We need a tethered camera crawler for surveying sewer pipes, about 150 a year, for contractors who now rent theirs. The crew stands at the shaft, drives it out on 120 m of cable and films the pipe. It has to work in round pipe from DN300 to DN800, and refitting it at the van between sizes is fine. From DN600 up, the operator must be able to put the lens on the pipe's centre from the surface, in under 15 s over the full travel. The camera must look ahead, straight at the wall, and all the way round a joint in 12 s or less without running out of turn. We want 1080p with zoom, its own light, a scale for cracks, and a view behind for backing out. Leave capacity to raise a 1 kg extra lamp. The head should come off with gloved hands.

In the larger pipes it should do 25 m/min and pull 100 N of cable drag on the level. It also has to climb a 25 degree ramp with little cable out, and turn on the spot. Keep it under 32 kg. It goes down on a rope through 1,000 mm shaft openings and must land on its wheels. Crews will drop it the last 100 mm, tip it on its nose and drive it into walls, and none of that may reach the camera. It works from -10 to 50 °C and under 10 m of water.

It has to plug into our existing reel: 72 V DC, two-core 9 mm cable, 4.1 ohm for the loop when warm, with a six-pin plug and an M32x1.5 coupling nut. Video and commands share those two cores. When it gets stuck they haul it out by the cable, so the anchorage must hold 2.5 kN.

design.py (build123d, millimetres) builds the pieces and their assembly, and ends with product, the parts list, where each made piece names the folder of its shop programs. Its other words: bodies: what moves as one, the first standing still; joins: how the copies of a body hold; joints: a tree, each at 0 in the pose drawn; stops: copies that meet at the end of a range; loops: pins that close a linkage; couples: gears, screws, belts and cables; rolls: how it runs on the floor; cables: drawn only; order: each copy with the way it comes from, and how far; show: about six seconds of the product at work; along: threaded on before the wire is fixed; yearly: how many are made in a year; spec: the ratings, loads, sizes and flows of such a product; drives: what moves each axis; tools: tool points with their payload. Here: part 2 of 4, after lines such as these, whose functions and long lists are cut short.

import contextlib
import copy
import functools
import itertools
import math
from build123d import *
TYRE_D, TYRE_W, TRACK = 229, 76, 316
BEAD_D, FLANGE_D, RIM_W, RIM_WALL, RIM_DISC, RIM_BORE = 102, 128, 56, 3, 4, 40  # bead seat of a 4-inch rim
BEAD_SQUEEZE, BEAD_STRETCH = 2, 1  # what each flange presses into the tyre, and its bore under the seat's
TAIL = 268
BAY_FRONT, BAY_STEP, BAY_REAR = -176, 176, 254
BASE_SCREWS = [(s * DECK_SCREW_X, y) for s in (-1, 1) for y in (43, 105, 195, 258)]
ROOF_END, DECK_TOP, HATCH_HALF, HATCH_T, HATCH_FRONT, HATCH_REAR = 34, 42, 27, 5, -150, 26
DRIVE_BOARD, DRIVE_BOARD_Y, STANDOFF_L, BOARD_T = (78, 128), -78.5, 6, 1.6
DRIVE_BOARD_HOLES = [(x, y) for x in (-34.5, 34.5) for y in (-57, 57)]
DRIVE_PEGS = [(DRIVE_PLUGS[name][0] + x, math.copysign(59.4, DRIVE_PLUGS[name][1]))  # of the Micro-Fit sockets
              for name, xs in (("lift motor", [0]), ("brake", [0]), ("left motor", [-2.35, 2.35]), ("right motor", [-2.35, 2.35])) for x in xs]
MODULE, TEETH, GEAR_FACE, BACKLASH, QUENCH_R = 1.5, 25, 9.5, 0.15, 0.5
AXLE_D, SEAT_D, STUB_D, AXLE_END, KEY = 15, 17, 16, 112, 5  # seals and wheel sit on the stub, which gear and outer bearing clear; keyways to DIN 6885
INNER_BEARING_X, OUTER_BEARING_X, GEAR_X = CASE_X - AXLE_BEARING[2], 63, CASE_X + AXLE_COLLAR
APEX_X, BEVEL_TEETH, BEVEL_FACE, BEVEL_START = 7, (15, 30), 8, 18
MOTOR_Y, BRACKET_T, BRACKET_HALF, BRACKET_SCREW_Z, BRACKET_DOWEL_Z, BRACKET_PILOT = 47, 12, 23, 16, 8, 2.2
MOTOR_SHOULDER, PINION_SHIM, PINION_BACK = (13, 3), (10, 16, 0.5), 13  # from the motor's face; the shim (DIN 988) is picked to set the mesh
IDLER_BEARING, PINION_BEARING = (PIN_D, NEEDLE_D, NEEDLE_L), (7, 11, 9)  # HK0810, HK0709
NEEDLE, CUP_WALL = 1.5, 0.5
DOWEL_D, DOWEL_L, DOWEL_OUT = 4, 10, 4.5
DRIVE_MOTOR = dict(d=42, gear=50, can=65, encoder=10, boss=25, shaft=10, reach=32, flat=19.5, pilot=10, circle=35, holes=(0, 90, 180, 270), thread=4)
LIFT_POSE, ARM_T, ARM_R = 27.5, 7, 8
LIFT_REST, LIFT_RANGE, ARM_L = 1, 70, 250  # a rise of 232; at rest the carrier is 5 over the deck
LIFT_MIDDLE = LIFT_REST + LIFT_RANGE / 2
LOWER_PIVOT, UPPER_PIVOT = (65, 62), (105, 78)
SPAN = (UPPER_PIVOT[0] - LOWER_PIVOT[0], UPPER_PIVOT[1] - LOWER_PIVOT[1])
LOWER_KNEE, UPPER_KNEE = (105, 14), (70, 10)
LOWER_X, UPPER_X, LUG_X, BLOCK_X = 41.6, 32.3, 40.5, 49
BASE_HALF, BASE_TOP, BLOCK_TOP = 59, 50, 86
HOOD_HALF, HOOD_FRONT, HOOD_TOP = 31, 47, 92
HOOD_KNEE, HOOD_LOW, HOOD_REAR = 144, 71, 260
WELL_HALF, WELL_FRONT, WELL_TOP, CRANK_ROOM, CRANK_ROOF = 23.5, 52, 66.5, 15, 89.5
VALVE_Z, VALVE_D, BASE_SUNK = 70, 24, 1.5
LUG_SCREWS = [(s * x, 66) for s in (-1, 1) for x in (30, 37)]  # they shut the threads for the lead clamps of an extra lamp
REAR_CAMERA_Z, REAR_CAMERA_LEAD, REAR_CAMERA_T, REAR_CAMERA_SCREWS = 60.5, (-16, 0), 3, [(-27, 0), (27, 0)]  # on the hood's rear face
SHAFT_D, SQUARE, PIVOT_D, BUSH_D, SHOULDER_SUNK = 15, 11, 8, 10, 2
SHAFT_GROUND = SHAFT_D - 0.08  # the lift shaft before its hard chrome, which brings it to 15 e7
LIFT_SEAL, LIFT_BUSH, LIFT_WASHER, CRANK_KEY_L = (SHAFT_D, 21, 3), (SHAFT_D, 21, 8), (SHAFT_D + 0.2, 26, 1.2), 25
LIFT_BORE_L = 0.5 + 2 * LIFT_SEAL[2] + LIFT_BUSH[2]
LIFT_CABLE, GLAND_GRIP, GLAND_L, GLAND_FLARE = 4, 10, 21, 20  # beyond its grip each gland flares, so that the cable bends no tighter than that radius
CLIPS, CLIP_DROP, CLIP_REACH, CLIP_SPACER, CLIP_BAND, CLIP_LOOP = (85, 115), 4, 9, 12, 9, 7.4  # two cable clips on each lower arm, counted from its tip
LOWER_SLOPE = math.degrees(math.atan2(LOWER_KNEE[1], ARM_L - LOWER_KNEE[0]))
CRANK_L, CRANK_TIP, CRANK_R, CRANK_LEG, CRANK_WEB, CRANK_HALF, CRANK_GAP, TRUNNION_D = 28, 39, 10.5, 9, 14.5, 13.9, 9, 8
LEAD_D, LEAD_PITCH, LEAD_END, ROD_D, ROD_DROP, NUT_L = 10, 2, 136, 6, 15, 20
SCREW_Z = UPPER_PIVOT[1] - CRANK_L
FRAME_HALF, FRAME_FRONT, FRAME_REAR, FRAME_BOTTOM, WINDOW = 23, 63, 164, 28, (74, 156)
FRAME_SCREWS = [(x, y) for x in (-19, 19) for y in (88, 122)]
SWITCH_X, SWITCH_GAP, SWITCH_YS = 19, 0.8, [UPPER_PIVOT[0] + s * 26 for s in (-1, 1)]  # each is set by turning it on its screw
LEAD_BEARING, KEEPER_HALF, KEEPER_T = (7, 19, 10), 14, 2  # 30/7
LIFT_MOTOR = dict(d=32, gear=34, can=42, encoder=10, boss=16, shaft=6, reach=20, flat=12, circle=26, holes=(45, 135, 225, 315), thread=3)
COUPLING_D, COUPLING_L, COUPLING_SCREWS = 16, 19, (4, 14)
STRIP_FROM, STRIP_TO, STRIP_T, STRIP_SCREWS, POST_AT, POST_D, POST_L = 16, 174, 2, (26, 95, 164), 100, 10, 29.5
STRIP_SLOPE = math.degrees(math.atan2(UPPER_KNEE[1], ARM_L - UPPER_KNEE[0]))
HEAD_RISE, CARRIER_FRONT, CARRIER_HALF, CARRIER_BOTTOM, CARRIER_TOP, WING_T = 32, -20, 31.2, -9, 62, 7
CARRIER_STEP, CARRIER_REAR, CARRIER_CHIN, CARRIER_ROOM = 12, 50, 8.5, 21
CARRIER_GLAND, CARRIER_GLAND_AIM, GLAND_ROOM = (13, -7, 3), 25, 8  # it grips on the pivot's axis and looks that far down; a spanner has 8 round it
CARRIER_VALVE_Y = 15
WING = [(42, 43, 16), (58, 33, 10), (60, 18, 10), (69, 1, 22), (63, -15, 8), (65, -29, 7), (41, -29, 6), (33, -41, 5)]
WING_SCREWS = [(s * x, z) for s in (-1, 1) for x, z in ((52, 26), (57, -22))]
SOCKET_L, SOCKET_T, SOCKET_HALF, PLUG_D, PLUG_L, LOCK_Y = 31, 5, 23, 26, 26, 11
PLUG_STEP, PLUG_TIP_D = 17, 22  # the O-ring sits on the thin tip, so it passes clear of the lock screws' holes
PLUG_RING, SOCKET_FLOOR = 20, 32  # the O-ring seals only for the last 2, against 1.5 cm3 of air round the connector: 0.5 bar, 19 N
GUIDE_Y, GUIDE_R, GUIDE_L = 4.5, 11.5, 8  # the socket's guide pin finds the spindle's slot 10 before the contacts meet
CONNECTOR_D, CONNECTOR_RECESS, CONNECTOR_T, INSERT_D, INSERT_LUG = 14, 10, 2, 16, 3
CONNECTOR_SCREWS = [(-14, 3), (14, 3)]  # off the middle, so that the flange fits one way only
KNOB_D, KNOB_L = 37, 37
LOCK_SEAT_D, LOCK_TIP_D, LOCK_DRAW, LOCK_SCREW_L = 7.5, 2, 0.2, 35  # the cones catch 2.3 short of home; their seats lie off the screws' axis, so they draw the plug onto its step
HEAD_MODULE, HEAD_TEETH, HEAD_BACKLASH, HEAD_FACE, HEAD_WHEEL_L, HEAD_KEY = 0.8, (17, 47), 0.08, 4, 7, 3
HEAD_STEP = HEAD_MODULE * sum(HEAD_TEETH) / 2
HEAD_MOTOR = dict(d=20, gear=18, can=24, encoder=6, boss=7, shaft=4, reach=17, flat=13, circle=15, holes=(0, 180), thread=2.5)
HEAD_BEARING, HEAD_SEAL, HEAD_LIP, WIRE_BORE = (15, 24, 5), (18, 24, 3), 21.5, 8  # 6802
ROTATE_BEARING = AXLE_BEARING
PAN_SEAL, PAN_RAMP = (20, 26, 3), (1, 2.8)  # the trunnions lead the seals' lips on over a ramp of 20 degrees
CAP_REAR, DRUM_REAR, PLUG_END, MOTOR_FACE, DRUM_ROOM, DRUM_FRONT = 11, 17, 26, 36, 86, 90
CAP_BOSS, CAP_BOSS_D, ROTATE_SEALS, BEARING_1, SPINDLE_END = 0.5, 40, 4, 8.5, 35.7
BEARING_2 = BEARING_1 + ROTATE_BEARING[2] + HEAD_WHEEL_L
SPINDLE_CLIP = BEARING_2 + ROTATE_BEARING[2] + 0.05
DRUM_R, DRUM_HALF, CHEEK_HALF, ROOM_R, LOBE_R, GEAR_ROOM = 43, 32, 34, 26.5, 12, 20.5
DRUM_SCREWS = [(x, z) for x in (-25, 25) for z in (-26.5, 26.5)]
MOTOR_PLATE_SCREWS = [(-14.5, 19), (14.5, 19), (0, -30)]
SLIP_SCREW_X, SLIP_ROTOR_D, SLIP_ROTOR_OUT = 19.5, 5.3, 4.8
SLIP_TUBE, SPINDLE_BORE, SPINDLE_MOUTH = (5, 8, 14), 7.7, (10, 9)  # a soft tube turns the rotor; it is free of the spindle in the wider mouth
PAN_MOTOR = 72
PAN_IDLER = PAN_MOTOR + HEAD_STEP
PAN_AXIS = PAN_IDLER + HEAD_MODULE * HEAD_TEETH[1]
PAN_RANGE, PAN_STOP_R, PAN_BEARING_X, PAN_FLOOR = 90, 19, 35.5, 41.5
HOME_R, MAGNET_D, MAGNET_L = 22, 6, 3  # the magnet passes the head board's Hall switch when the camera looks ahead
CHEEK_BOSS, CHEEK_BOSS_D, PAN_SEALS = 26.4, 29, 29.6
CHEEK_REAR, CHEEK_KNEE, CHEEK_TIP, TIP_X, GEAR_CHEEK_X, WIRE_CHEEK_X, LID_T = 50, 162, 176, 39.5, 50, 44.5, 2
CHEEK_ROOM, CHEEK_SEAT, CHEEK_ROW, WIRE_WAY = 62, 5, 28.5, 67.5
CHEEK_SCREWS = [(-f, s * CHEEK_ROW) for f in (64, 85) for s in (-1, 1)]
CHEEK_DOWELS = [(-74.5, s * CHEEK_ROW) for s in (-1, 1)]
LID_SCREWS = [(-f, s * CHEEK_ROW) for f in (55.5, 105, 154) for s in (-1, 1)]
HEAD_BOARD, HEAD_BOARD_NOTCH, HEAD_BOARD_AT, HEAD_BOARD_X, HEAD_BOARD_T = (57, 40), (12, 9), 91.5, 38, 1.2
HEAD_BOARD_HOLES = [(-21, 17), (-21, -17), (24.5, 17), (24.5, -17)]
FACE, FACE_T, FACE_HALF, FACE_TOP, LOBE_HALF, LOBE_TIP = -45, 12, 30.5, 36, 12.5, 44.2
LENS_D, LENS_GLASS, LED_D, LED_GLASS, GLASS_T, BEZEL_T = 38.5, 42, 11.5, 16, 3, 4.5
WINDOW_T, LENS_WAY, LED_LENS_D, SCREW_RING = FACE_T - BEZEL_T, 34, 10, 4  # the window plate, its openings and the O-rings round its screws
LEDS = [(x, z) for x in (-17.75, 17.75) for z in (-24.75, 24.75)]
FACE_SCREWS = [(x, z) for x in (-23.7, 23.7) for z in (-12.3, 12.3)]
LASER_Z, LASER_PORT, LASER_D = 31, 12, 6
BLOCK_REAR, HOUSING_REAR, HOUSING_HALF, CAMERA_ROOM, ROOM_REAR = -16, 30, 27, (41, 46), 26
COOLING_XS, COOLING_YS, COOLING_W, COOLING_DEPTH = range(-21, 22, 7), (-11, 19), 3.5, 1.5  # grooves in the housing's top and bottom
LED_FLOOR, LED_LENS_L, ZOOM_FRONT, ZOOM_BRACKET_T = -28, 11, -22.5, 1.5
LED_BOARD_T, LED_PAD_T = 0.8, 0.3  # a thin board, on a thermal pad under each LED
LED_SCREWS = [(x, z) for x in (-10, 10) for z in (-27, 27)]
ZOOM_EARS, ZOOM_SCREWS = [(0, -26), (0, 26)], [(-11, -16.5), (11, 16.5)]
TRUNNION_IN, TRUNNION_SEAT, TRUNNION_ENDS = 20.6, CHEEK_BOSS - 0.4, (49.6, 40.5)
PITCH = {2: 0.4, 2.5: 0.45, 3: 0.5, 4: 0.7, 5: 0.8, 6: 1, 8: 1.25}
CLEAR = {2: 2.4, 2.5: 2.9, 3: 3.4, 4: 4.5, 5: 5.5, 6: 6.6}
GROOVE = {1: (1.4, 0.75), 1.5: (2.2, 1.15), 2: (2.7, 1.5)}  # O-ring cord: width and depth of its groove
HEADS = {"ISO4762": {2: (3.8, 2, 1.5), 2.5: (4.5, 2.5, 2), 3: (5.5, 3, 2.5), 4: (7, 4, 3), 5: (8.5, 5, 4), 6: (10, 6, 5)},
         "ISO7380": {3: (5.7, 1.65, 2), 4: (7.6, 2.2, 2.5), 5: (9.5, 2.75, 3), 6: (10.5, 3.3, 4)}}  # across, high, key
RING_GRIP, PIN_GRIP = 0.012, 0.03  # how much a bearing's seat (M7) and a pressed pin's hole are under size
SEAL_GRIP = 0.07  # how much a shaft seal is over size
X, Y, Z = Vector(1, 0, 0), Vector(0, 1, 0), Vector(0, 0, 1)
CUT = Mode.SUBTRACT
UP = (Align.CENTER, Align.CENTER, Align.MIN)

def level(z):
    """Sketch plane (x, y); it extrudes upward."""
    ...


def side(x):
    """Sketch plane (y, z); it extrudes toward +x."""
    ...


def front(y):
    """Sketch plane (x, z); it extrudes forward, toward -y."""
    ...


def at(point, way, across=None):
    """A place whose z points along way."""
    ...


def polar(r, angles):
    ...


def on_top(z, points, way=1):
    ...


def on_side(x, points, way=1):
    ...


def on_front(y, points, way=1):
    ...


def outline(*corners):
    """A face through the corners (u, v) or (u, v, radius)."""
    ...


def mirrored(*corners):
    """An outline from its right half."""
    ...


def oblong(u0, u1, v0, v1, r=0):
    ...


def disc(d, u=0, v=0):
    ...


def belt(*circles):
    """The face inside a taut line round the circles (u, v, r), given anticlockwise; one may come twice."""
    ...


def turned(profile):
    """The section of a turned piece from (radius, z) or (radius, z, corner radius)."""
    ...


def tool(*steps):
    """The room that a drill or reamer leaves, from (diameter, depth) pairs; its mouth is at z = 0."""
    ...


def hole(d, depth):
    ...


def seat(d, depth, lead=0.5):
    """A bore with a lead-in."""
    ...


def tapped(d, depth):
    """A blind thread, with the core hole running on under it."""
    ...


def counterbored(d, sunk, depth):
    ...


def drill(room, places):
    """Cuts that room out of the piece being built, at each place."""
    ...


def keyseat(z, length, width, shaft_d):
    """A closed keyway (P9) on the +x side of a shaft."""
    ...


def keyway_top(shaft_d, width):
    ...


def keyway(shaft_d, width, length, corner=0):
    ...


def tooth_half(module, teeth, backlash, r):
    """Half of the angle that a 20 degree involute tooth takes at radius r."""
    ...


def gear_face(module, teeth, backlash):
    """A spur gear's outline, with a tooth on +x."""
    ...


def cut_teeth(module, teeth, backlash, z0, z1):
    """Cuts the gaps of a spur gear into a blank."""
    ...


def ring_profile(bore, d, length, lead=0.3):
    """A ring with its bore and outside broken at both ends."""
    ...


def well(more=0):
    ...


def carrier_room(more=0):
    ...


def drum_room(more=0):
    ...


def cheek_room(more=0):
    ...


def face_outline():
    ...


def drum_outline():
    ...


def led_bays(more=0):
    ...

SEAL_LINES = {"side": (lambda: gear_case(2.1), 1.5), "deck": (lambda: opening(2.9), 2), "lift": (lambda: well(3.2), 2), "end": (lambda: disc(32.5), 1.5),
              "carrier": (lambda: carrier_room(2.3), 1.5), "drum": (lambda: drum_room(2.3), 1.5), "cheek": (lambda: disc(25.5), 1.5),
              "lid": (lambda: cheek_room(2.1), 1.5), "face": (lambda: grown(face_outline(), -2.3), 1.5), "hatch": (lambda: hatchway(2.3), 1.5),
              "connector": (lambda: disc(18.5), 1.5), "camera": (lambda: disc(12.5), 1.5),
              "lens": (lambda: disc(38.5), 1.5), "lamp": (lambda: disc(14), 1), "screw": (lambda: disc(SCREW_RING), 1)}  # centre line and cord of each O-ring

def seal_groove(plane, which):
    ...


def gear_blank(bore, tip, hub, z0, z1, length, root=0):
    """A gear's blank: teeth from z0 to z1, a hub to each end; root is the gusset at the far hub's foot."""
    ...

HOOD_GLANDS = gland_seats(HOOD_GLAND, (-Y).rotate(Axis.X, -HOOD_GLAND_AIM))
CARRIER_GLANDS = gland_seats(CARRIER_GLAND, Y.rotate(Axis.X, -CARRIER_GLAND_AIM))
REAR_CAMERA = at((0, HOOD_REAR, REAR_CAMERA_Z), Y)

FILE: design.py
def gland_thread(depth):
    """M8, with the core hole running on into the room behind."""
    return tool((8, 0), (8, 6.5), (8 - PITCH[8], 6.5), (8 - PITCH[8], depth))


def make_lift_base():
    y, z = LOWER_PIVOT
    with BuildPart() as base:
        extrude(level(DECK_TOP) * oblong(-BASE_HALF, BASE_HALF, ROOF_END + 0.5, TAIL, 5), BASE_TOP - DECK_TOP)
        hood = outline((HOOD_FRONT, BASE_TOP), (HOOD_FRONT, HOOD_TOP - 3), (HOOD_FRONT + 3, HOOD_TOP), (HOOD_KNEE, HOOD_TOP), (HOOD_KNEE + HOOD_TOP - HOOD_LOW, HOOD_LOW, 10),
                       (HOOD_REAR, HOOD_LOW), (HOOD_REAR, BASE_TOP))
        extrude(side(0) * hood, HOOD_HALF, both=True)
        for s in (1, -1):  # each lower arm turns between a lug and an outer block
            lug = outline((0, HOOD_FRONT), (s * LUG_X, HOOD_FRONT), (s * LUG_X, y + 10, 2), (s * HOOD_HALF, y + 10, 4.5), (s * HOOD_HALF, y + 20), (0, y + 20))
            extrude(level(BASE_TOP) * lug, z + 9 - BASE_TOP)
            extrude(side(s * BLOCK_X) * outline((y - 14, BASE_TOP), (y - 14, z + 10), (y - 7, BLOCK_TOP, 2), (y + 14, BLOCK_TOP, 6), (y + 14, BASE_TOP)), s * (BASE_HALF - BLOCK_X))
        # the well for the screw frame and the room for the crank
        extrude(level(DECK_TOP) * well(), WELL_TOP - DECK_TOP, mode=CUT)
        extrude(level(DECK_TOP) * oblong(-CRANK_ROOM, CRANK_ROOM, WELL_FRONT, HOOD_KNEE - 4, 8.5), CRANK_ROOF - DECK_TOP, mode=CUT)
        drill(tapped(4, 12.5), on_top(WELL_TOP, FRAME_SCREWS, -1))
        drill(counterbored(5, BASE_SUNK, BASE_TOP - DECK_TOP), on_top(BASE_TOP, BASE_SCREWS))
        drill(hole(LIFT_BUSH[1] - 1, 2 * HOOD_HALF), on_side(HOOD_HALF, [UPPER_PIVOT]))  # it leaves each bush a shoulder; the shaft passes with its key
        for s in (1, -1):
            drill(seat(LIFT_SEAL[1], LIFT_BORE_L), on_side(s * HOOD_HALF, [UPPER_PIVOT], s))
            drill(tool((14, 0), (14, 6.7), (PIVOT_D + 0.05, 6.7), (PIVOT_D + 0.05, BASE_HALF - BLOCK_X)), on_side(s * BASE_HALF, [LOWER_PIVOT], s))
            drill(tapped(6, 12.5), on_side(s * LUG_X, [LOWER_PIVOT], s))
        drill(hole(10, 8), on_front(HOOD_FRONT, [(0, VALVE_Z)]))  # fill valve, M10x1
        drill(tapped(3, 6), on_front(HOOD_FRONT, LUG_SCREWS))
        drill(hole(14, GLAND_L), [place * Pos(0, 0, GLAND_L) for place in HOOD_GLANDS])
        drill(gland_thread(16), HOOD_GLANDS)
        # the rear camera's lead and screws
        drill(hole(8.2, HOOD_REAR - BAY_REAR + 1), [REAR_CAMERA * Pos(*REAR_CAMERA_LEAD)])
        drill(tapped(3, 7), [REAR_CAMERA * place for place in on_top(0, REAR_CAMERA_SCREWS)])
    return base.part


def make_screw_frame():
    """Carries the lead screw, its guide rod and its motor."""
    motor_holes = [(x, z + SCREW_Z) for x, z in polar(LIFT_MOTOR["circle"] / 2, LIFT_MOTOR["holes"])]
    height = WELL_TOP - FRAME_BOTTOM
    with BuildPart() as frame:
        extrude(level(FRAME_BOTTOM) * oblong(-FRAME_HALF, FRAME_HALF, FRAME_FRONT, FRAME_REAR), height)
        extrude(level(FRAME_BOTTOM) * oblong(-CRANK_ROOM, CRANK_ROOM, *WINDOW, 4.5), height, mode=CUT)
        extrude(level(FRAME_BOTTOM) * oblong(-18, 18, WINDOW[1] - 14, WINDOW[1], 4.5), height, mode=CUT)
        drill(seat(LEAD_BEARING[1] - RING_GRIP, LEAD_BEARING[2]), on_front(FRAME_FRONT, [(0, SCREW_Z)]))
        drill(hole(14, WINDOW[0] - FRAME_FRONT), on_front(FRAME_FRONT, [(0, SCREW_Z)]))
        drill(hole(4, WINDOW[0] - FRAME_FRONT + 3), on_front(FRAME_FRONT, motor_holes))  # M4 for the keeper; before it is on, a key reaches the motor's screws through these
        drill(seat(ROD_D - PIN_GRIP, FRAME_REAR - FRAME_FRONT, 0.3), on_front(FRAME_FRONT, [(0, SCREW_Z - ROD_DROP)]))
        drill(seat(LIFT_MOTOR["boss"] + 0.05, FRAME_REAR - WINDOW[1]), on_front(FRAME_REAR, [(0, SCREW_Z)], -1))
        drill(hole(CLEAR[3], FRAME_REAR - WINDOW[1]), on_front(FRAME_REAR, motor_holes, -1))
        drill(hole(CLEAR[4], height), on_top(WELL_TOP, FRAME_SCREWS))
        drill(tapped(3, 6), on_top(FRAME_BOTTOM, [(SWITCH_X, y) for y in SWITCH_YS], -1))
    return frame.part


KEEPER_SCREWS = polar(LIFT_MOTOR["circle"] / 2, LIFT_MOTOR["holes"])


def make_bearing_keeper():
    """Holds the lead screw's bearing in when the lift is pulled upward."""
    with BuildPart() as keeper:
        extrude(oblong(-KEEPER_HALF, KEEPER_HALF, -KEEPER_HALF, KEEPER_HALF, 4.5), KEEPER_T)
        drill(hole(LEAD_BEARING[1] - 4, KEEPER_T), on_top(KEEPER_T, [(0, 0)]))
        drill(hole(CLEAR[4], KEEPER_T), on_top(KEEPER_T, KEEPER_SCREWS))
    return keeper.part


def make_lift_nut():
    """Its origin is on the lead screw, Tr10x2; its foot passes over the limit switches."""
    half, foot = CRANK_GAP - 0.2, FRAME_BOTTOM + SWITCH_GAP - SCREW_Z
    with BuildPart() as nut:
        extrude(side(0) * mirrored((NUT_L / 4, foot), (NUT_L / 2, -ROD_DROP - 4), (NUT_L / 2, 9, 2)), half, both=True)
        extrude(side(0) * disc(TRUNNION_D - 0.05), CRANK_HALF, both=True)
        drill(hole(LEAD_D, NUT_L), on_front(-NUT_L / 2, [(0, 0)]))
        drill(seat(ROD_D + 0.1, NUT_L, 0.3), on_front(-NUT_L / 2, [(0, -ROD_DROP)]))
    return nut.part


def make_lift_crank():
    """A fork that is keyed to the lift shaft and takes the nut's trunnions in its slots; a set screw bears on the key."""
    with BuildPart() as crank:
        extrude(side(0) * belt((0, 0, CRANK_R), (4 - CRANK_LEG, 4 - CRANK_TIP, 4), (CRANK_LEG - 4, 4 - CRANK_TIP, 4)), CRANK_HALF, both=True)
        extrude(front(0) * oblong(-CRANK_GAP, CRANK_GAP, -CRANK_TIP - 10, -CRANK_WEB, 4.5), CRANK_R + 1, both=True, mode=CUT)
        extrude(side(0) * belt((0, -CRANK_TIP, TRUNNION_D / 2), (0, 1 - CRANK_L, TRUNNION_D / 2)), CRANK_HALF, both=True, mode=CUT)
        drill(seat(SHAFT_D, 2 * CRANK_HALF), on_side(CRANK_HALF, [(0, 0)]))
        extrude(side(0) * oblong(-KEY / 2, KEY / 2, -keyway_top(SHAFT_D, KEY), 0), CRANK_HALF, both=True, mode=CUT)
        drill(hole(4, CRANK_WEB - SHAFT_D / 2), on_top(-CRANK_WEB, [(0, 0)], -1))
    return crank.part


SHAFT_END = UPPER_X + ARM_T - 0.3
LIFT_SHAFT = [(r, s * z) for s in (-1, 1) for r, z in [(0, SHAFT_END - 13), (2.1, SHAFT_END - 13), (2.1, SHAFT_END - 10.5), (2.5, SHAFT_END - 10.5), (2.5, SHAFT_END), (SHAFT_GROUND / 2 - 0.5, SHAFT_END),
                                                       (SHAFT_GROUND / 2, SHAFT_END - 0.5)][::-s]]


def make_lift_shaft():
    """A key takes the crank's torque, and squares pass it to the upper arms."""
    half = SQUARE / 2 - 0.035
    flats = Face(disc(2 * SHAFT_D).outer_wire(), [oblong(-half, half, -half, half).outer_wire()])
    with BuildPart() as shaft:
        revolve(turned(LIFT_SHAFT))
        for s in (1, -1):
            extrude(level(s * UPPER_X) * Rot(0, 0, -LIFT_MIDDLE) * flats, ARM_T, dir=Z * s, mode=CUT)
        keyseat(0, CRANK_KEY_L, KEY, SHAFT_D)
    return shaft.part


COUPLING = ring_profile(LIFT_MOTOR["shaft"] + 0.02, COUPLING_D, COUPLING_L)


def make_lift_coupling():
    """Set screws bear on the flats of motor and lead screw."""
    with BuildPart() as coupling:
        revolve(turned(COUPLING))
        drill(hole(4, COUPLING_D / 2), on_side(COUPLING_D / 2, [(0, z) for z in COUPLING_SCREWS]))
    return coupling.part


def arm_blank(knee, root_r):
    """An arm with a knee, from its pivot at the origin to its tip at -x."""
    elbow = (-knee[0], knee[1], ARM_R)
    extrude(belt((0, 0, root_r), elbow), ARM_T)
    extrude(belt(elbow, (-ARM_L, 0, ARM_R)), ARM_T)


def make_lower_arm():
    with BuildPart() as arm:
        arm_blank(LOWER_KNEE, ARM_R + 1)
        drill(hole(BUSH_D, ARM_T), on_top(ARM_T, [(0, 0), (-ARM_L, 0)]))
        drill(hole(4, ARM_T), [Pos(-ARM_L, 0, ARM_T) * Rot(0, 0, LOWER_SLOPE) * Pos(along, -CLIP_DROP) for along in CLIPS])  # M4 for the cable clips
    return arm.part


def on_upper_edge(along, z=0.0):
    """A place on the upper arm's straight top edge, counted from its tip; z lies across the arm."""
    return Pos(-ARM_L, 0, z) * Rot(0, 0, STRIP_SLOPE) * at((along, ARM_R, 0), Y)


def make_upper_arm():
    with BuildPart() as arm:
        arm_blank(UPPER_KNEE, ARM_R + 4)
        extrude(oblong(-SQUARE / 2, SQUARE / 2, -SQUARE / 2, SQUARE / 2), ARM_T, mode=CUT)
        drill(hole(BUSH_D, ARM_T), on_top(ARM_T, [(-ARM_L, 0)]))
        drill(tapped(3, 7), [on_upper_edge(along, ARM_T / 2) for along in STRIP_SCREWS])
    return arm.part


STRIP_HOLES = [(along, s * (UPPER_X + ARM_T / 2)) for along in STRIP_SCREWS for s in (-1, 1)]


def make_cover_strip():
    half = UPPER_X + ARM_T + 1.5
    with BuildPart() as strip:
        extrude(oblong(STRIP_FROM, STRIP_TO, -half, half, 3), STRIP_T)
        drill(hole(CLEAR[3], STRIP_T), on_top(STRIP_T, STRIP_HOLES))
        drill(hole(CLEAR[4], STRIP_T), on_top(STRIP_T, [(POST_AT, 0)]))
    return strip.part


POST = [(2, 0), (POST_D / 2 - 0.5, 0), (POST_D / 2, 0.5), (POST_D / 2, POST_L - 0.5), (POST_D / 2 - 0.5, POST_L), (2, POST_L), (2, POST_L - 11.5), (1.65, POST_L - 11.5), (1.65, 11.5), (2, 11.5)]


def make_rest_post():
    """Lands on the hatch when the lift is down."""
    with BuildPart() as post:
        revolve(turned(POST))
    return post.part


CLIP_X = UPPER_X + ARM_T + 0.1
TOP_PIN = [(r, s * z) for s in (-1, 1) for r, z in [(0, CLIP_X + 1.8), (PIVOT_D / 2 - 0.32, CLIP_X + 1.8), (PIVOT_D / 2 - 0.02, CLIP_X + 1.5), (PIVOT_D / 2 - 0.02, CLIP_X + 0.9), (3.8, CLIP_X + 0.9),
                                                    (3.8, CLIP_X), (PIVOT_D / 2 - 0.02, CLIP_X)][::-s]]


def make_top_pin():
    """Grooves to DIN 471."""
    with BuildPart() as pin:
        revolve(turned(TOP_PIN))
    return pin.part


def make_carrier():
    wing = CARRIER_FRONT + WING_T
    with BuildPart() as carrier:
        extrude(front(wing) * Pos(0, HEAD_RISE) * mirrored(*WING), WING_T)
        flank = outline((wing, CARRIER_BOTTOM), (CARRIER_STEP, CARRIER_BOTTOM, 4), (CARRIER_STEP, CARRIER_CHIN), (CARRIER_REAR, CARRIER_CHIN, 6), (CARRIER_REAR, CARRIER_TOP, 4), (wing, CARRIER_TOP))
        extrude(side(0) * flank, CARRIER_HALF, both=True)
        r = -CARRIER_BOTTOM  # bosses for the lower arms, blended into the wings
        extrude(side(0) * outline((wing, -r), (r, -r, r), (r, r, r), (wing, r, 4.5), (wing, r + 5), (wing - 1, r + 5), (wing - 1, r - 4), (wing, r - 4)), LUG_X, both=True)
        # wiring room, and the slanted seat of the glands
        extrude(front(wing) * carrier_room(), WING_T, mode=CUT)
        extrude(front(CARRIER_REAR - 12) * oblong(-CARRIER_ROOM, CARRIER_ROOM, SPAN[1] + 8, CARRIER_TOP - 4, 6.5), CARRIER_REAR - 12 - CARRIER_FRONT, mode=CUT)
        seal_groove(front(CARRIER_FRONT), "carrier")
        half = CARRIER_GLAND[0] + GLAND_ROOM
        extrude(Plane(CARRIER_GLANDS[0] * Pos(-CARRIER_GLAND[0], 0)) * oblong(-half, half, -GLAND_ROOM, 3 * GLAND_ROOM, 4.5), 2 * GLAND_L, mode=CUT)
        drill(hole(8, 10), CARRIER_GLANDS)
        drill(hole(6, 4), on_top(CARRIER_TOP, [(0, CARRIER_VALVE_Y)]))  # fill valve, M6x0.75
        drill(hole(5, WING_T), on_front(CARRIER_FRONT, [(x, z + HEAD_RISE) for x, z in WING_SCREWS]))
        drill(seat(PIVOT_D, 2 * CARRIER_HALF, 0.3), on_side(CARRIER_HALF, [SPAN]))
        for s in (1, -1):
            drill(hole(PIVOT_D + 0.05, SHOULDER_SUNK), on_side(s * LUG_X, [(0, 0)], s))  # the screw's shoulder takes the shear
            drill(tapped(6, 12.5), on_side(s * (LUG_X - SHOULDER_SUNK), [(0, 0)], s))
    return carrier.part


def make_head_socket():
    with BuildPart() as socket:
        extrude(front(SOCKET_L) * mirrored(*WING), -SOCKET_T)
        extrude(front(SOCKET_L) * oblong(-SOCKET_HALF, SOCKET_HALF, -SOCKET_HALF + 3, SOCKET_HALF - 3, 10), SOCKET_L)
        drill(seat(PLUG_D, PLUG_STEP, 1), on_front(0, [(0, 0)]))
        drill(seat(PLUG_TIP_D, SOCKET_FLOOR - PLUG_STEP, 1), on_front(PLUG_STEP, [(0, 0)]))
        # the guide pin, and the connector, whose flange is screwed on from behind
        drill(seat(DOWEL_D - PIN_GRIP, SOCKET_HALF - 3, 0.3), on_top(SOCKET_HALF - 3, [(0, GUIDE_Y)]))
        drill(seat(CONNECTOR_D + 0.1, SOCKET_L + SOCKET_T - PLUG_L, 0.3), on_front(SOCKET_L + SOCKET_T, [(0, 0)], -1))
        drill(tapped(3, 7), on_front(SOCKET_L + SOCKET_T, CONNECTOR_SCREWS, -1))
        seal_groove(Plane((0, SOCKET_L + SOCKET_T, 0), X, Y), "connector")
        drill(hole(CLEAR[5], SOCKET_T), on_front(SOCKET_L, WING_SCREWS))
        drill(hole(8, 2 * SOCKET_HALF), on_side(SOCKET_HALF, [(LOCK_Y, 0)]))
    return socket.part


KNOB_RINGS = (19, 23, 31)
KNOB = [(4, 0), (KNOB_D / 2 - 1, 0), (KNOB_D / 2, 1), *[(KNOB_D / 2 - deep, z + along) for z in KNOB_RINGS for deep, along in ((0, 0), (0.6, 0), (0.6, 1), (0, 1))],
        (KNOB_D / 2, KNOB_L, 4), (0, KNOB_L), (0, 25), (3.4, 25), (3.4, 22), (4, 22)]


def make_lock_knob():
    with BuildPart() as knob:
        revolve(turned(KNOB))
    return knob.part


# ================================================================ head
# z runs forward; the plug has an O-ring's groove, the front end a circlip's (DIN 471)
TIP_R, PLUG_R, RING_HALF = PLUG_TIP_D / 2 - 0.04, PLUG_D / 2 - 0.04, GROOVE[1.5][0] / 2
RING_FLOOR, MOUTH_R, MOUTH_END = PLUG_TIP_D / 2 - GROOVE[1.5][1], SPINDLE_MOUTH[0] / 2, SPINDLE_END - SPINDLE_MOUTH[1]

SPINDLE = [(INSERT_D / 2 + 0.3, -PLUG_L), (TIP_R - 0.7, -PLUG_L), (TIP_R, 1 - PLUG_L), (TIP_R, -PLUG_RING - RING_HALF), (RING_FLOOR, -PLUG_RING - RING_HALF), (RING_FLOOR, RING_HALF - PLUG_RING),
           (TIP_R, RING_HALF - PLUG_RING), (TIP_R, -PLUG_STEP), (PLUG_R - 0.5, -PLUG_STEP), (PLUG_R, 0.5 - PLUG_STEP), (PLUG_R, 0), (HEAD_SEAL[0] / 2, 0), (HEAD_SEAL[0] / 2, BEARING_1 - 1.5),
           (HEAD_SEAL[0] / 2 - 0.5, BEARING_1), (7.5, BEARING_1), (7.5, SPINDLE_CLIP), (7.15, SPINDLE_CLIP), (7.15, SPINDLE_CLIP + 1.1), (7.5, SPINDLE_CLIP + 1.1), (7.5, SPINDLE_END - 0.3),
           (7.2, SPINDLE_END), (MOUTH_R, SPINDLE_END), (MOUTH_R, MOUTH_END), (SPINDLE_BORE / 2, MOUTH_END - 0.4), (SPINDLE_BORE / 2, -8), (INSERT_D / 2, -8), (INSERT_D / 2, 0.3 - PLUG_L)]
LOCK_TIP = PLUG_R - (LOCK_SEAT_D - LOCK_TIP_D) / 2 + LOCK_DRAW  # where a tight lock screw's tip stands
SPINDLE_KEY = BEARING_2 - HEAD_WHEEL_L / 2


def make_head_spindle():
    with BuildPart() as spindle:
        revolve(turned(SPINDLE))
        keyseat(SPINDLE_KEY, 6, HEAD_KEY, ROTATE_BEARING[0])
        # the slot for the socket's guide pin and, in line with it, the notch for the lug of the connector's insert
        half = DOWEL_D / 2 + 0.05
        extrude(side(PLUG_TIP_D / 2 + 0.1) * oblong(-half, half, -PLUG_STEP - DOWEL_D, half + 1 - GUIDE_Y, half), PLUG_R, mode=CUT)
        extrude(side(0) * disc(INSERT_LUG + 0.05, 0, -PLUG_L), PLUG_R, mode=CUT)
        for s in (1, -1):
            drill(seat(3, 3.2, (LOCK_SEAT_D - 3) / 2), on_front(-s * PLUG_R, [(0, LOCK_DRAW - LOCK_Y)], s))
    return spindle.part


def make_fork_cap():
    gear_floor = BEARING_1 + ROTATE_BEARING[2]
    with BuildPart() as cap:
        extrude(front(-CAP_REAR) * drum_outline(), DRUM_REAR - CAP_REAR)
        extrude(front(-DRUM_REAR) * drum_room(-0.1), PLUG_END - DRUM_REAR)
        extrude(front(-CAP_BOSS) * disc(CAP_BOSS_D), CAP_REAR - CAP_BOSS)
        # gear room, bearing and seals
        for room in (disc(2 * GEAR_ROOM), belt((0, 0, 9), (0, HEAD_STEP, 9))):
            extrude(front(-gear_floor) * room, PLUG_END - gear_floor, mode=CUT)
        drill(seat(ROTATE_BEARING[1] - RING_GRIP, ROTATE_BEARING[2], 0.3), on_front(-gear_floor, [(0, 0)]))
        drill(seat(HEAD_SEAL[1], ROTATE_SEALS + HEAD_SEAL[2] - CAP_BOSS), on_front(-CAP_BOSS, [(0, 0)], -1))
        drill(hole(HEAD_LIP, gear_floor), on_front(-CAP_BOSS, [(0, 0)], -1))
        drill(tapped(3, 7), on_front(-PLUG_END, MOTOR_PLATE_SCREWS))
        drill(counterbored(4, 2, DRUM_REAR - CAP_REAR), on_front(-CAP_REAR, DRUM_SCREWS, -1))
    return cap.part


def make_motor_plate():
    """Carries the second bearing, the rotate motor and the slip ring."""
    with BuildPart() as plate:
        extrude(front(-PLUG_END) * drum_room(-0.6), MOTOR_FACE - PLUG_END)
        extrude(front(-BEARING_2) * disc(2 * GEAR_ROOM - 0.06), PLUG_END - BEARING_2)
        drill(seat(ROTATE_BEARING[1] - RING_GRIP, ROTATE_BEARING[2] + 0.1, 0.3), on_front(-BEARING_2, [(0, 0)], -1))
        drill(hole(ROTATE_BEARING[1] - 6, MOTOR_FACE - BEARING_2), on_front(-BEARING_2, [(0, 0)], -1))
        drill(hole(HEAD_MOTOR["boss"] + 0.05, MOTOR_FACE - BEARING_2), on_front(-BEARING_2, [(0, HEAD_STEP)], -1))
        drill(counterbored(2.5, MOTOR_FACE - PLUG_END - 3, MOTOR_FACE - PLUG_END), on_front(-PLUG_END, [(s * HEAD_MOTOR["circle"] / 2, HEAD_STEP) for s in (-1, 1)], -1))
        drill(hole(CLEAR[3], MOTOR_FACE - PLUG_END), on_front(-MOTOR_FACE, MOTOR_PLATE_SCREWS))
        drill(tapped(2, 4), on_front(-MOTOR_FACE, [(s * SLIP_SCREW_X, 0) for s in (-1, 1)]))
    return plate.part


HEAD_VALVE = 74  # the head's fill valve, M6x0.75, under the drum


def make_fork_drum():
    with BuildPart() as drum:
        extrude(front(-DRUM_REAR) * drum_outline(), DRUM_FRONT - DRUM_REAR)
        extrude(front(-DRUM_REAR) * drum_room(), DRUM_ROOM - DRUM_REAR, mode=CUT)
        seal_groove(Plane((0, -DRUM_REAR, 0), X, Y), "drum")
        drill(tapped(4, 9.5), on_front(-DRUM_REAR, DRUM_SCREWS, -1))
        drill(hole(HEAD_MOTOR["d"] + 1, 2 * DRUM_HALF), on_side(DRUM_HALF, [(-PAN_MOTOR, 0)]))
        for s in (1, -1):
            seal_groove(Plane((s * DRUM_HALF, -PAN_MOTOR, 0), Y, X * s), "cheek")
            drill(tapped(4, 8.5), on_side(s * DRUM_HALF, CHEEK_SCREWS, s))
            drill(seat(3 - PIN_GRIP, 7, 0.3), on_side(s * DRUM_HALF, CHEEK_DOWELS, s))
        drill(tool((13, 0), (13, 1), (6, 1), (6, 8)), on_top(-DRUM_R, [(0, -HEAD_VALVE)], -1))
    return drum.part


def cheek_blank(s, outer):
    """What both cheeks have: the ramp to the thin tip, the boss and bore for bearing and seals, the lid's O-ring and all fixings."""
    plan = outline((s * DRUM_HALF, -CHEEK_REAR), (s * outer, -CHEEK_REAR), (s * outer, -CHEEK_KNEE), (s * TIP_X, TIP_X - outer - CHEEK_KNEE), (s * TIP_X, -CHEEK_TIP), (s * DRUM_HALF, -CHEEK_TIP))
    extrude(plan, CHEEK_HALF, both=True)
    extrude(side(s * CHEEK_BOSS) * disc(CHEEK_BOSS_D, -PAN_AXIS), s * (DRUM_HALF - CHEEK_BOSS))
    extrude(side(s * PAN_FLOOR) * cheek_room(), s * (outer - PAN_FLOOR), mode=CUT)
    seal_groove(Plane((s * outer, 0, 0), Y, X * s), "lid")
    shoulder = PAN_SEALS + PAN_SEAL[2]  # the seals stop here, in a wider bore than the bearing's
    drill(seat(PAN_SEAL[1], shoulder - CHEEK_BOSS, 0.3), on_side(s * CHEEK_BOSS, [(-PAN_AXIS, 0)], -s))
    drill(seat(HEAD_BEARING[1] - RING_GRIP, PAN_BEARING_X + HEAD_BEARING[2] + 0.1 - shoulder, 0.3), on_side(s * shoulder, [(-PAN_AXIS, 0)], -s))
    drill(hole(HEAD_LIP, outer - DRUM_HALF), on_side(s * outer, [(-PAN_AXIS, 0)], s))
    drill(counterbored(4, outer - DRUM_HALF - CHEEK_SEAT, outer - DRUM_HALF), on_side(s * outer, CHEEK_SCREWS, s))
    drill(seat(3.05, 5, 0.3), on_side(s * DRUM_HALF, CHEEK_DOWELS, -s))
    drill(tapped(3, 7), on_side(s * outer, LID_SCREWS, s))


def make_gear_cheek():
    stop_end = PAN_RANGE + 0.5
    with BuildPart() as cheek:
        cheek_blank(1, GEAR_CHEEK_X)
        # the pan motor's seat, the idler's pin and the slot of the pan stop
        drill(hole(HEAD_MOTOR["boss"] + 0.05, PAN_FLOOR - DRUM_HALF), on_side(PAN_FLOOR, [(-PAN_MOTOR, 0)]))
        drill(counterbored(2.5, PAN_FLOOR - DRUM_HALF - 3, PAN_FLOOR - DRUM_HALF), on_side(PAN_FLOOR, [(-PAN_MOTOR, s * HEAD_MOTOR["circle"] / 2) for s in (-1, 1)]))
        drill(seat(5 - PIN_GRIP, 6.5, 0.3), on_side(PAN_FLOOR, [(-PAN_IDLER, 0)]))
        with BuildSketch(Plane((DRUM_HALF, -PAN_AXIS, 0), Y, X), mode=Mode.PRIVATE) as slot:
            SlotArc(Edge.make_three_point_arc(*polar(PAN_STOP_R, (-stop_end, 0, stop_end))), DOWEL_D + 0.5)
        extrude(slot.sketch, 3.5, dir=X, mode=CUT)
    return cheek.part


def make_wire_cheek():
    rear, fore = -CHEEK_ROOM, HEAD_BOARD[0] / -2 - HEAD_BOARD_AT - 1
    with BuildPart() as cheek:
        cheek_blank(-1, WIRE_CHEEK_X)
        # the head board's bed and the wires' way in
        extrude(side(-HEAD_BOARD_X) * oblong(fore, rear, -GEAR_ROOM, GEAR_ROOM, 4.5), HEAD_BOARD_X - PAN_FLOOR, mode=CUT)
        extrude(side(3 - HEAD_BOARD_X) * oblong(fore, rear, -14, 14, 4.5), -3, mode=CUT)
        drill(hole(8, WIRE_CHEEK_X - DRUM_HALF), on_side(-WIRE_CHEEK_X, [(-WIRE_WAY, 0)], -1))
        drill(tapped(2, 3.5), on_side(-HEAD_BOARD_X, [(-HEAD_BOARD_AT - u, v) for u, v in HEAD_BOARD_HOLES], -1))
    return cheek.part


def make_cheek_lid():
    with BuildPart() as lid:
        extrude(oblong(-CHEEK_KNEE, -CHEEK_REAR, -CHEEK_HALF, CHEEK_HALF, 3), LID_T)
        drill(hole(CLEAR[3], LID_T), on_top(LID_T, LID_SCREWS))
    return lid.part


HEAD_WHEEL = gear_blank(HEAD_BEARING[0] + 0.02, HEAD_MODULE * (HEAD_TEETH[1] + 2), 19.5, (HEAD_WHEEL_L - HEAD_FACE) / 2, (HEAD_WHEEL_L + HEAD_FACE) / 2, HEAD_WHEEL_L)
PAN_IDLER_BLANK = gear_blank(5.04, HEAD_MODULE * (HEAD_TEETH[1] + 2), 10, 0.4, 0.4 + HEAD_FACE, GEAR_CHEEK_X - PAN_FLOOR - 0.4)
PINION_L, PINION_BORE = HEAD_FACE + 0.5, HEAD_MOTOR["shaft"] + 0.04


def make_head_wheel():
    """On the spindle and on the right trunnion."""
    with BuildPart() as wheel:
        revolve(turned(HEAD_WHEEL))
        cut_teeth(HEAD_MODULE, HEAD_TEETH[1], HEAD_BACKLASH, 0, HEAD_WHEEL_L)
        keyway(HEAD_BEARING[0], HEAD_KEY, HEAD_WHEEL_L)
    return wheel.part


def make_pan_idler():
    with BuildPart() as idler:
        revolve(turned(PAN_IDLER_BLANK))
        cut_teeth(HEAD_MODULE, HEAD_TEETH[1], HEAD_BACKLASH, 0, HEAD_WHEEL_L)
    return idler.part


def flatted(d):
    """A motor shaft's section, with its flat on +x."""
    return (disc(d) & oblong(-d, 0.375 * d, -d, d)).face()


def make_head_pinion():
    """Bonded onto the motor's flatted shaft."""
    with BuildPart() as pinion:
        extrude(gear_face(HEAD_MODULE, HEAD_TEETH[0], HEAD_BACKLASH), PINION_L)
        extrude(flatted(PINION_BORE), PINION_L, mode=CUT)
    return pinion.part


def trunnion_profile(end):
    """z is the distance from the head's middle: press seat (sealed with retaining compound), seal land, bearing seat."""
    r, land, (rise, ramp) = HEAD_BEARING[0] / 2, PAN_SEAL[0] / 2, PAN_RAMP
    clip = [(r, end - 2.05), (7.15, end - 2.05), (7.15, end - 0.95), (r, end - 0.95)] * (end > PAN_FLOOR)
    return [(WIRE_BORE / 2 + 0.5, TRUNNION_IN), (r - 0.3, TRUNNION_IN), (r + 0.02, TRUNNION_IN + 0.5), (r + 0.02, TRUNNION_SEAT), (land, TRUNNION_SEAT), (land, PAN_BEARING_X - ramp), (land - rise, PAN_BEARING_X),
            (r, PAN_BEARING_X), *clip, (r, end - 0.3), (r - 0.3, end), (WIRE_BORE / 2 + 0.5, end), (WIRE_BORE / 2, end - 0.5), (WIRE_BORE / 2, TRUNNION_IN + 0.5)]


GEAR_TRUNNION, WIRE_TRUNNION = map(trunnion_profile, TRUNNION_ENDS)
PAN_WHEEL_X = PAN_BEARING_X + HEAD_BEARING[2]


def make_gear_trunnion():
    with BuildPart() as trunnion:
        revolve(turned(GEAR_TRUNNION))
        keyseat(PAN_WHEEL_X + HEAD_WHEEL_L / 2, 6, HEAD_KEY, HEAD_BEARING[0])
    return trunnion.part


def make_wire_trunnion():
    with BuildPart() as trunnion:
        revolve(turned(WIRE_TRUNNION))
    return trunnion.part


def make_camera_housing():
    mouth, (wide, high) = FACE + FACE_T, CAMERA_ROOM
    with BuildPart() as housing:
        extrude(front(BLOCK_REAR) * face_outline(), BLOCK_REAR - mouth)
        extrude(side(0) * outline((BLOCK_REAR, -HOUSING_HALF), (HOUSING_REAR, -HOUSING_HALF, 8), (HOUSING_REAR, HOUSING_HALF, 8), (BLOCK_REAR, HOUSING_HALF)), FACE_HALF, both=True)
        # rooms for the zoom block, its bracket and the LED board
        extrude(front(ROOM_REAR) * oblong(-wide / 2, wide / 2, -high / 2, high / 2, 6.5), ROOM_REAR - mouth, mode=CUT)
        extrude(front(ZOOM_FRONT) * oblong(-5.5, 5.5, -LASER_Z - 3, LASER_Z + 3, 3.5), ZOOM_FRONT - mouth, mode=CUT)
        extrude(front(LED_FLOOR) * led_bays(), LED_FLOOR - mouth, mode=CUT)
        seal_groove(front(mouth), "face")
        drill(tapped(2.5, 7.5), on_front(mouth, FACE_SCREWS))
        drill(tapped(2, 4.6), on_front(LED_FLOOR, LED_SCREWS))
        drill(tapped(2, 3.2), on_front(ZOOM_FRONT, ZOOM_EARS))
        for s in (1, -1):
            drill(hole(CHEEK_BOSS_D + 1, FACE_HALF - TRUNNION_SEAT), on_side(s * FACE_HALF, [(0, 0)], s))
            drill(seat(HEAD_BEARING[0], TRUNNION_SEAT, 0.3), on_side(s * TRUNNION_SEAT, [(0, 0)], s))
        drill(seat(DOWEL_D - PIN_GRIP, DOWEL_L - DOWEL_OUT + 0.5, 0.3), on_side(FACE_HALF, [(PAN_STOP_R, 0)]))
        drill(hole(MAGNET_D + 0.1, MAGNET_L + 0.5), on_side(-FACE_HALF, [(HOME_R, 0)], -1))  # potted flush
        for x in COOLING_XS:
            for s in (1, -1):
                extrude(level(s * HOUSING_HALF) * oblong(x - COOLING_W / 2, x + COOLING_W / 2, *COOLING_YS, COOLING_W / 2), -s * COOLING_DEPTH, mode=CUT)
    return housing.part


LASERS = [(0, s * LASER_Z) for s in (-1, 1)]


def make_window_plate():
    """Its back lies on z = 0. Each pane lies on an O-ring in its front, so that the water presses it onto its seat."""
    with BuildPart() as plate:
        extrude(face_outline(), WINDOW_T)
        for way, which, places in ((LENS_WAY, "lens", [(0, 0)]), (LED_LENS_D + 0.1, "lamp", LEDS)):
            drill(hole(way, WINDOW_T), on_top(WINDOW_T, places))
            for x, y in places:
                seal_groove(Plane((x, y, WINDOW_T)), which)
        drill(hole(LASER_D + 0.1, WINDOW_T), on_top(WINDOW_T, LASERS))
        drill(tool((SCREW_RING + 1.2, 0), (SCREW_RING + 1.2, GROOVE[1][1]), (CLEAR[2.5], GROOVE[1][1]), (CLEAR[2.5], WINDOW_T)), on_top(0, FACE_SCREWS, -1))
    return plate.part


def make_face_plate():
    """The bezel, whose back lies on z = 0; its lips hold the panes down on their O-rings."""
    recess = GLASS_T + 0.05
    with BuildPart() as plate:
        extrude(face_outline(), BEZEL_T)
        for opening_d, glass, places in ((LENS_D, LENS_GLASS, [(0, 0)]), (LED_D, LED_GLASS, LEDS)):
            drill(tool((glass + 0.3, 0), (glass + 0.3, recess), (opening_d, recess), (opening_d, BEZEL_T)), on_top(0, places, -1))
        drill(hole(LASER_PORT + 0.4, BEZEL_T), on_top(BEZEL_T, LASERS))
        drill(counterbored(2.5, 2.5, BEZEL_T), on_top(BEZEL_T, FACE_SCREWS))
    return plate.part


def make_zoom_bracket():
    upper = [(18, 20, 5), (4.8, 20, 1), (4.8, 30, 3)]
    with BuildPart() as bracket:
        extrude(mirrored(*[(u, -v, r) for u, v, r in upper[::-1]], *upper), ZOOM_BRACKET_T)
        drill(hole(29, ZOOM_BRACKET_T), on_top(ZOOM_BRACKET_T, [(0, 0)]))
        drill(hole(CLEAR[2], ZOOM_BRACKET_T), on_top(ZOOM_BRACKET_T, ZOOM_SCREWS + ZOOM_EARS))
    return bracket.part


# ================================================================ circuit boards
def make_drive_board():
    w, l = DRIVE_BOARD
    with BuildPart() as board:
        extrude(oblong(-w / 2, w / 2, -l / 2, l / 2, 3), BOARD_T)
        drill(hole(3.2, BOARD_T), on_top(BOARD_T, DRIVE_BOARD_HOLES))
        drill(hole(3, BOARD_T), on_top(BOARD_T, DRIVE_PEGS))
    return board.part


def make_head_board():
    l, w, deep, half = HEAD_BOARD[0] / 2, HEAD_BOARD[1] / 2, HEAD_BOARD_NOTCH[0], HEAD_BOARD_NOTCH[1] / 2
    with BuildPart() as board:
        extrude(outline((-l, -w, 4), (l, -w, 4), (l, w, 4), (-l, w, 4), (-l, half, 1), (deep - l, half, 1), (deep - l, -half, 1), (-l, -half, 1)), HEAD_BOARD_T)
        drill(hole(2.2, HEAD_BOARD_T), on_top(HEAD_BOARD_T, HEAD_BOARD_HOLES))
    return board.part


def make_led_board():
    with BuildPart() as board:
        extrude(led_bays(-0.5), LED_BOARD_T)
        drill(hole(32, LED_BOARD_T), on_top(LED_BOARD_T, [(0, 0)]))
        drill(hole(2.2, LED_BOARD_T), on_top(LED_BOARD_T, LED_SCREWS))
    return board.part


# ================================================================ bought parts
def hexagon(across_flats):
    return outline(*polar(across_flats / math.sqrt(3), range(0, 360, 60)))


def make_round(*profile):
    """A plain round part."""
    with BuildPart() as part:
        revolve(turned(profile))
    return part.part


def make_ring(bore, d, length):
    return make_round((bore / 2, 0), (d / 2, 0), (d / 2, length), (bore / 2, length))


def make_pin(d, length):
    return make_round((0, 0), (0.42 * d, 0), (d / 2, 0.08 * d), (d / 2, length - 0.08 * d), (0.42 * d, length), (0, length))


def make_screw(standard, d, length):
    across, high, key = HEADS[standard][d]
    head = [(across / 2, 0.9 * high), (0.45 * across, high)] if standard == "ISO4762" else [(across / 2, 0.15 * high), (0.42 * across, 0.75 * high, high), (0.22 * across, high)]
    with BuildPart() as screw:
        revolve(turned([(0, -length), (0.39 * d, -length), (d / 2, 0.11 * d - length), (d / 2, 0), (across / 2, 0), *head, (0, high)]))
        extrude(level(high) * hexagon(key), -0.55 * high, mode=CUT)
    return screw.part


def make_set_screw(d, length, cone=0):
    """With a flat point, or with a cone of 90 degrees whose tip has that diameter."""
    tip = [(cone / 2, -length), (d / 2, (d - cone) / 2 - length)] if cone else [(0.38 * d, -length), (d / 2, 0.12 * d - length)]
    with BuildPart() as screw:
        revolve(turned([(0, -length), *tip, (d / 2, 0), (0, 0)]))
        extrude(hexagon(d / 2), -0.45 * d, mode=CUT)
    return screw.part


def make_shoulder_screw(length, head):
    r = PIVOT_D / 2 - 0.02
    with BuildPart() as screw:
        revolve(turned([(0, -11), (2.4, -11), (3, -10.4), (3, -2.6), (2.3, -2.6), (2.3, 0), (r, 0), (r, length), (6.5, length), (6.5, length + head - 0.5), (6, length + head), (0, length + head)]))
        extrude(level(length + head) * hexagon(4), -3.3, mode=CUT)
    return screw.part


def make_lock_nut():
    with BuildPart() as nut:
        extrude(hexagon(10), 5.2)
        Cylinder(4.7, 7, align=UP)
        drill(hole(6, 7), on_top(7, [(0, 0)]))
    return nut.part


def make_needle_cup(bore, d, length):
    with BuildPart() as cup:
        Cylinder(d / 2, length)
        fillet(cup.edges().filter_by(GeomType.CIRCLE), 0.8 * CUP_WALL)
        Cylinder(d / 2 - CUP_WALL, length - 2 * CUP_WALL, mode=CUT)
        Cylinder(bore / 2 + 0.2 * NEEDLE, length, mode=CUT)
    return Pos(0, 0, length / 2) * cup.part


def make_needles(bore, length, count):
    """The needles in their cage."""
    middle, room = (bore + NEEDLE) / 2, length - 2 * CUP_WALL
    with BuildPart() as needles:
        Cylinder(middle + 0.25 * NEEDLE, room - 0.2)
        Cylinder(middle - 0.2 * NEEDLE, room, mode=CUT)
        with PolarLocations(middle, count):
            Cylinder(NEEDLE / 2 - 0.01, room - 0.4 * NEEDLE - 0.6)
    return Pos(0, 0, length / 2) * needles.part


def race(bore, d):
    return (bore + 0.32 * (d - bore)) / 2


def make_inner_ring(bore, d, width):
    return make_ring(bore, 2 * race(bore, d), width)


def make_outer_ring(bore, d, width):
    """With its balls and seals."""
    inner, rim = race(bore, d) + 0.1, d / 2 - 0.13 * (d - bore)
    return make_round((inner, 0.3), (rim, 0.3), (rim, 0), (d / 2, 0), (d / 2, width), (rim, width), (rim, width - 0.3), (inner, width - 0.3))


def make_lip_seal(shaft, d, width):
    """The air side lies on z = 0; the outside is over its bore's size."""
    r, h = shaft / 2, (d + SEAL_GRIP - shaft) / 2
    section = [(0.93, 0), (1, 0.1), (1, 1), (0.72, 1), (0.72, 0.3), (0.4, 0.3), (0.45, 0.95), (0.28, 0.95), (0, 0.72), (0.25, 0.28), (0.28, 0)]
    return make_round(*[(r + a * h, b * width) for a, b in section])


def make_bush(bore, d, length, flange):
    return make_round((bore / 2, 1), (flange / 2, 1), (flange / 2, 0), (d / 2, 0), (d / 2, 1.6 - length), (d / 2 - 0.35, 1 - length), (bore / 2, 1 - length))


def make_key(width, length, round_ends=True):
    with BuildPart() as key:
        extrude(oblong(-length / 2, length / 2, -width / 2, width / 2, width / 2 * round_ends), width)
    return key.part


def make_circlip(groove_d, thick, wide, lug):
    r = groove_d / 2
    with BuildPart() as clip:
        extrude(disc(groove_d + 1.6 * wide, 0, 0.2 * wide), thick)
        extrude(disc(groove_d + 2 * lug) & oblong(-0.7 * r, 0.7 * r, -2 * r, 0), thick)
        extrude(disc(groove_d), thick, mode=CUT)
        extrude(oblong(-0.23 * r, 0.23 * r, -2 * r, 0), thick, mode=CUT)
    return clip.part


def make_o_ring(which):
    """As it lies in its groove, whose mouth is z = 0."""
    line, cord = SEAL_LINES[which]
    path = (Pos(0, 0, cord / 2 - GROOVE[cord][1]) * line()).outer_wire()
    with BuildPart() as ring:
        sweep(Plane(path @ 0, z_dir=path % 0) * disc(cord), path, is_frenet=False)
    return ring.part


def make_plug_o_ring():
    with BuildPart() as ring:
        Torus(PLUG_TIP_D / 2 - 0.4, 0.75)
    return ring.part


def motor_threads(motor):
    deep = 1.6 * motor["thread"]
    return [thread(False, motor["thread"], PITCH[motor["thread"]], (x, y, 0), (x, y, -deep)) for x, y in polar(motor["circle"] / 2, motor["holes"])]


def motor_length(motor):
    return motor["gear"] + motor["can"] + motor["encoder"]


def make_gear_motor(motor):
    """Gearbox, motor and encoder; the face lies on z = 0."""
    r, gear, can = motor["d"] / 2, -motor["gear"], -motor["gear"] - motor["can"]
    with BuildPart() as case:
        revolve(turned([(0, -motor_length(motor)), (0.85 * r, -motor_length(motor)), (0.85 * r, can), (0.97 * r, can), (0.97 * r, gear), (r, gear), (r, 0), (motor["boss"] / 2, 0),
                        (motor["boss"] / 2, 2), (motor["shaft"] / 2 + 0.05, 2), (motor["shaft"] / 2 + 0.05, -7), (0, -7)]))
        drill(hole(motor["thread"], 1.6 * motor["thread"]), on_top(0, polar(motor["circle"] / 2, motor["holes"])))
    return case.part


def make_motor_shaft(motor):
    with BuildPart() as shaft:
        extrude(level(-6.9) * disc(motor["shaft"]), 6.9 + motor["reach"] - motor["flat"])
        extrude(level(motor["reach"]) * flatted(motor["shaft"]), -motor["flat"])
        if "pilot" in motor:
            extrude(level(motor["reach"]) * disc(PINION_BEARING[0]), motor["pilot"])
            extrude(level(MOTOR_SHOULDER[1]) * disc(MOTOR_SHOULDER[0]), -0.9)
    return shaft.part


def bevel_teeth(teeth, mate, first):
    """Adds the teeth of a straight bevel gear whose apex is the origin."""
    cone = math.atan2(teeth, mate)
    reach, virtual = MODULE * math.hypot(teeth, mate) / 2, teeth / math.cos(cone)
    pitch, small = MODULE * virtual / 2, 1 - BEVEL_FACE / reach
    spot = lambda rise, across: Vector(reach * math.sin(cone) + rise * math.cos(cone), across, reach * math.cos(cone) - rise * math.sin(cone))
    flank = [(r * math.cos(a) - pitch, r * math.sin(a)) for r in (pitch + k * MODULE for k in (-1.6, -0.5, 0, 0.45, 0.9)) for a in [tooth_half(MODULE, virtual, BACKLASH, r)]]
    corners = [spot(rise, across) for rise, across in flank] + [spot(rise, -across) for rise, across in flank[::-1]]
    tooth = Solid.make_loft([Wire.make_polygon([p * f for p in corners]) for f in (0.995, small + 0.005)], ruled=True)
    with PolarLocations(0, teeth, first):
        add(tooth)


def bevel_root(teeth, mate):
    """The small and the large end of a bevel gear's root line, as (radius, z)."""
    cone, reach = math.atan2(teeth, mate), MODULE * math.hypot(teeth, mate) / 2
    r, z = reach * math.sin(cone) - 1.25 * MODULE * math.cos(cone), reach * math.cos(cone) + 1.25 * MODULE * math.sin(cone)
    return [(r * f, z * f) for f in (1 - BEVEL_FACE / reach, 1)]


PINION_SCREW = 29  # from the apex


def make_bevel_pinion():
    small, large = bevel_root(*BEVEL_TEETH)
    r, end = DRIVE_MOTOR["shaft"] / 2, MOTOR_Y - PINION_BACK
    with BuildPart() as pinion:
        revolve(turned([(r, small[1]), small, large, (large[0], end), (r, end)]))
        bevel_teeth(*BEVEL_TEETH, 180)
        extrude(level(small[1]) * (disc(2 * r + 1) & oblong(0.75 * r, 2 * r, -r, r)), PINION_SCREW - 3 - small[1])  # the bore's flat
        drill(hole(4, 2 * r), on_side(2 * r + 1, [(0, PINION_SCREW)]))
    return pinion.part


def make_bevel_wheel():
    small, large = bevel_root(*BEVEL_TEETH[::-1])
    r, start, end = AXLE_D / 2 + 0.01, BEVEL_START - APEX_X, INNER_BEARING_X - APEX_X
    with BuildPart() as wheel:
        revolve(turned([(r, start), (small[0] - 0.6, start), small, large, (large[0] - 1, large[1] + 2), (12.5, large[1] + 2), (12.5, end - 1), (10, end - 1), (10, end), (r, end)]))
        bevel_teeth(*BEVEL_TEETH[::-1], 0)
        keyway(AXLE_D, KEY, end)
    return wheel.part


def make_lead_screw():
    """Tr10x2 with machined ends; z runs rearward from the bearing's front face."""
    end, r, journal = LEAD_END - FRAME_FRONT, LEAD_BEARING[0] / 2, LEAD_BEARING[2]
    with BuildPart() as screw:
        revolve(turned([(0, -9), (3, -9), (3, 0.3), (r, 0.3), (r, journal), (LEAD_D / 2, journal), (LEAD_D / 2, end), (0, end)]))
        extrude(level(end) * flatted(LIFT_MOTOR["shaft"]), 7.5)
    return screw.part


def tyre_section(less):
    """The tyre's section, less that much of its tread; its beads are drawn as moulded, before the rim squeezes them."""
    r, w, bead, bore = TYRE_D / 2 - less, TYRE_W / 2 - 0.4 * less, RIM_W / 2 + BEAD_SQUEEZE, (BEAD_D - BEAD_STRETCH) / 2
    shoulder, widest = (TYRE_D / 2 - 10.5 - 0.8 * less, 26 - 0.6 * less), 82
    half = lambda s: [Edge.make_three_point_arc((shoulder[0], s * shoulder[1]), (94 - 0.5 * less, s * (w - 3.5)), (widest, s * w)),
                      Edge.make_three_point_arc((widest, s * w), (72, s * (w - 2.5)), (FLANGE_D / 2 + 0.5, s * bead)), Edge.make_line((FLANGE_D / 2 + 0.5, s * bead), (bore, s * bead))]
    return Plane.XZ * Face(Wire([Edge.make_three_point_arc((shoulder[0], -shoulder[1]), (r, 0), shoulder), *half(1), *half(-1), Edge.make_line((bore, bead), (bore, -bead))]))


# half blocks of the tread as (along, across): the cross-shaped row has two a side, the waisted row one
CROSS_ROW = [[(0.5, 3.2), (4, 3.2), (11.5, 6.5), (11.5, 14.5), (0.5, 14.5)], [(0.5, 17.5), (10.5, 17.5), (10.5, 24.5), (7.5, 40), (0.5, 40)]]
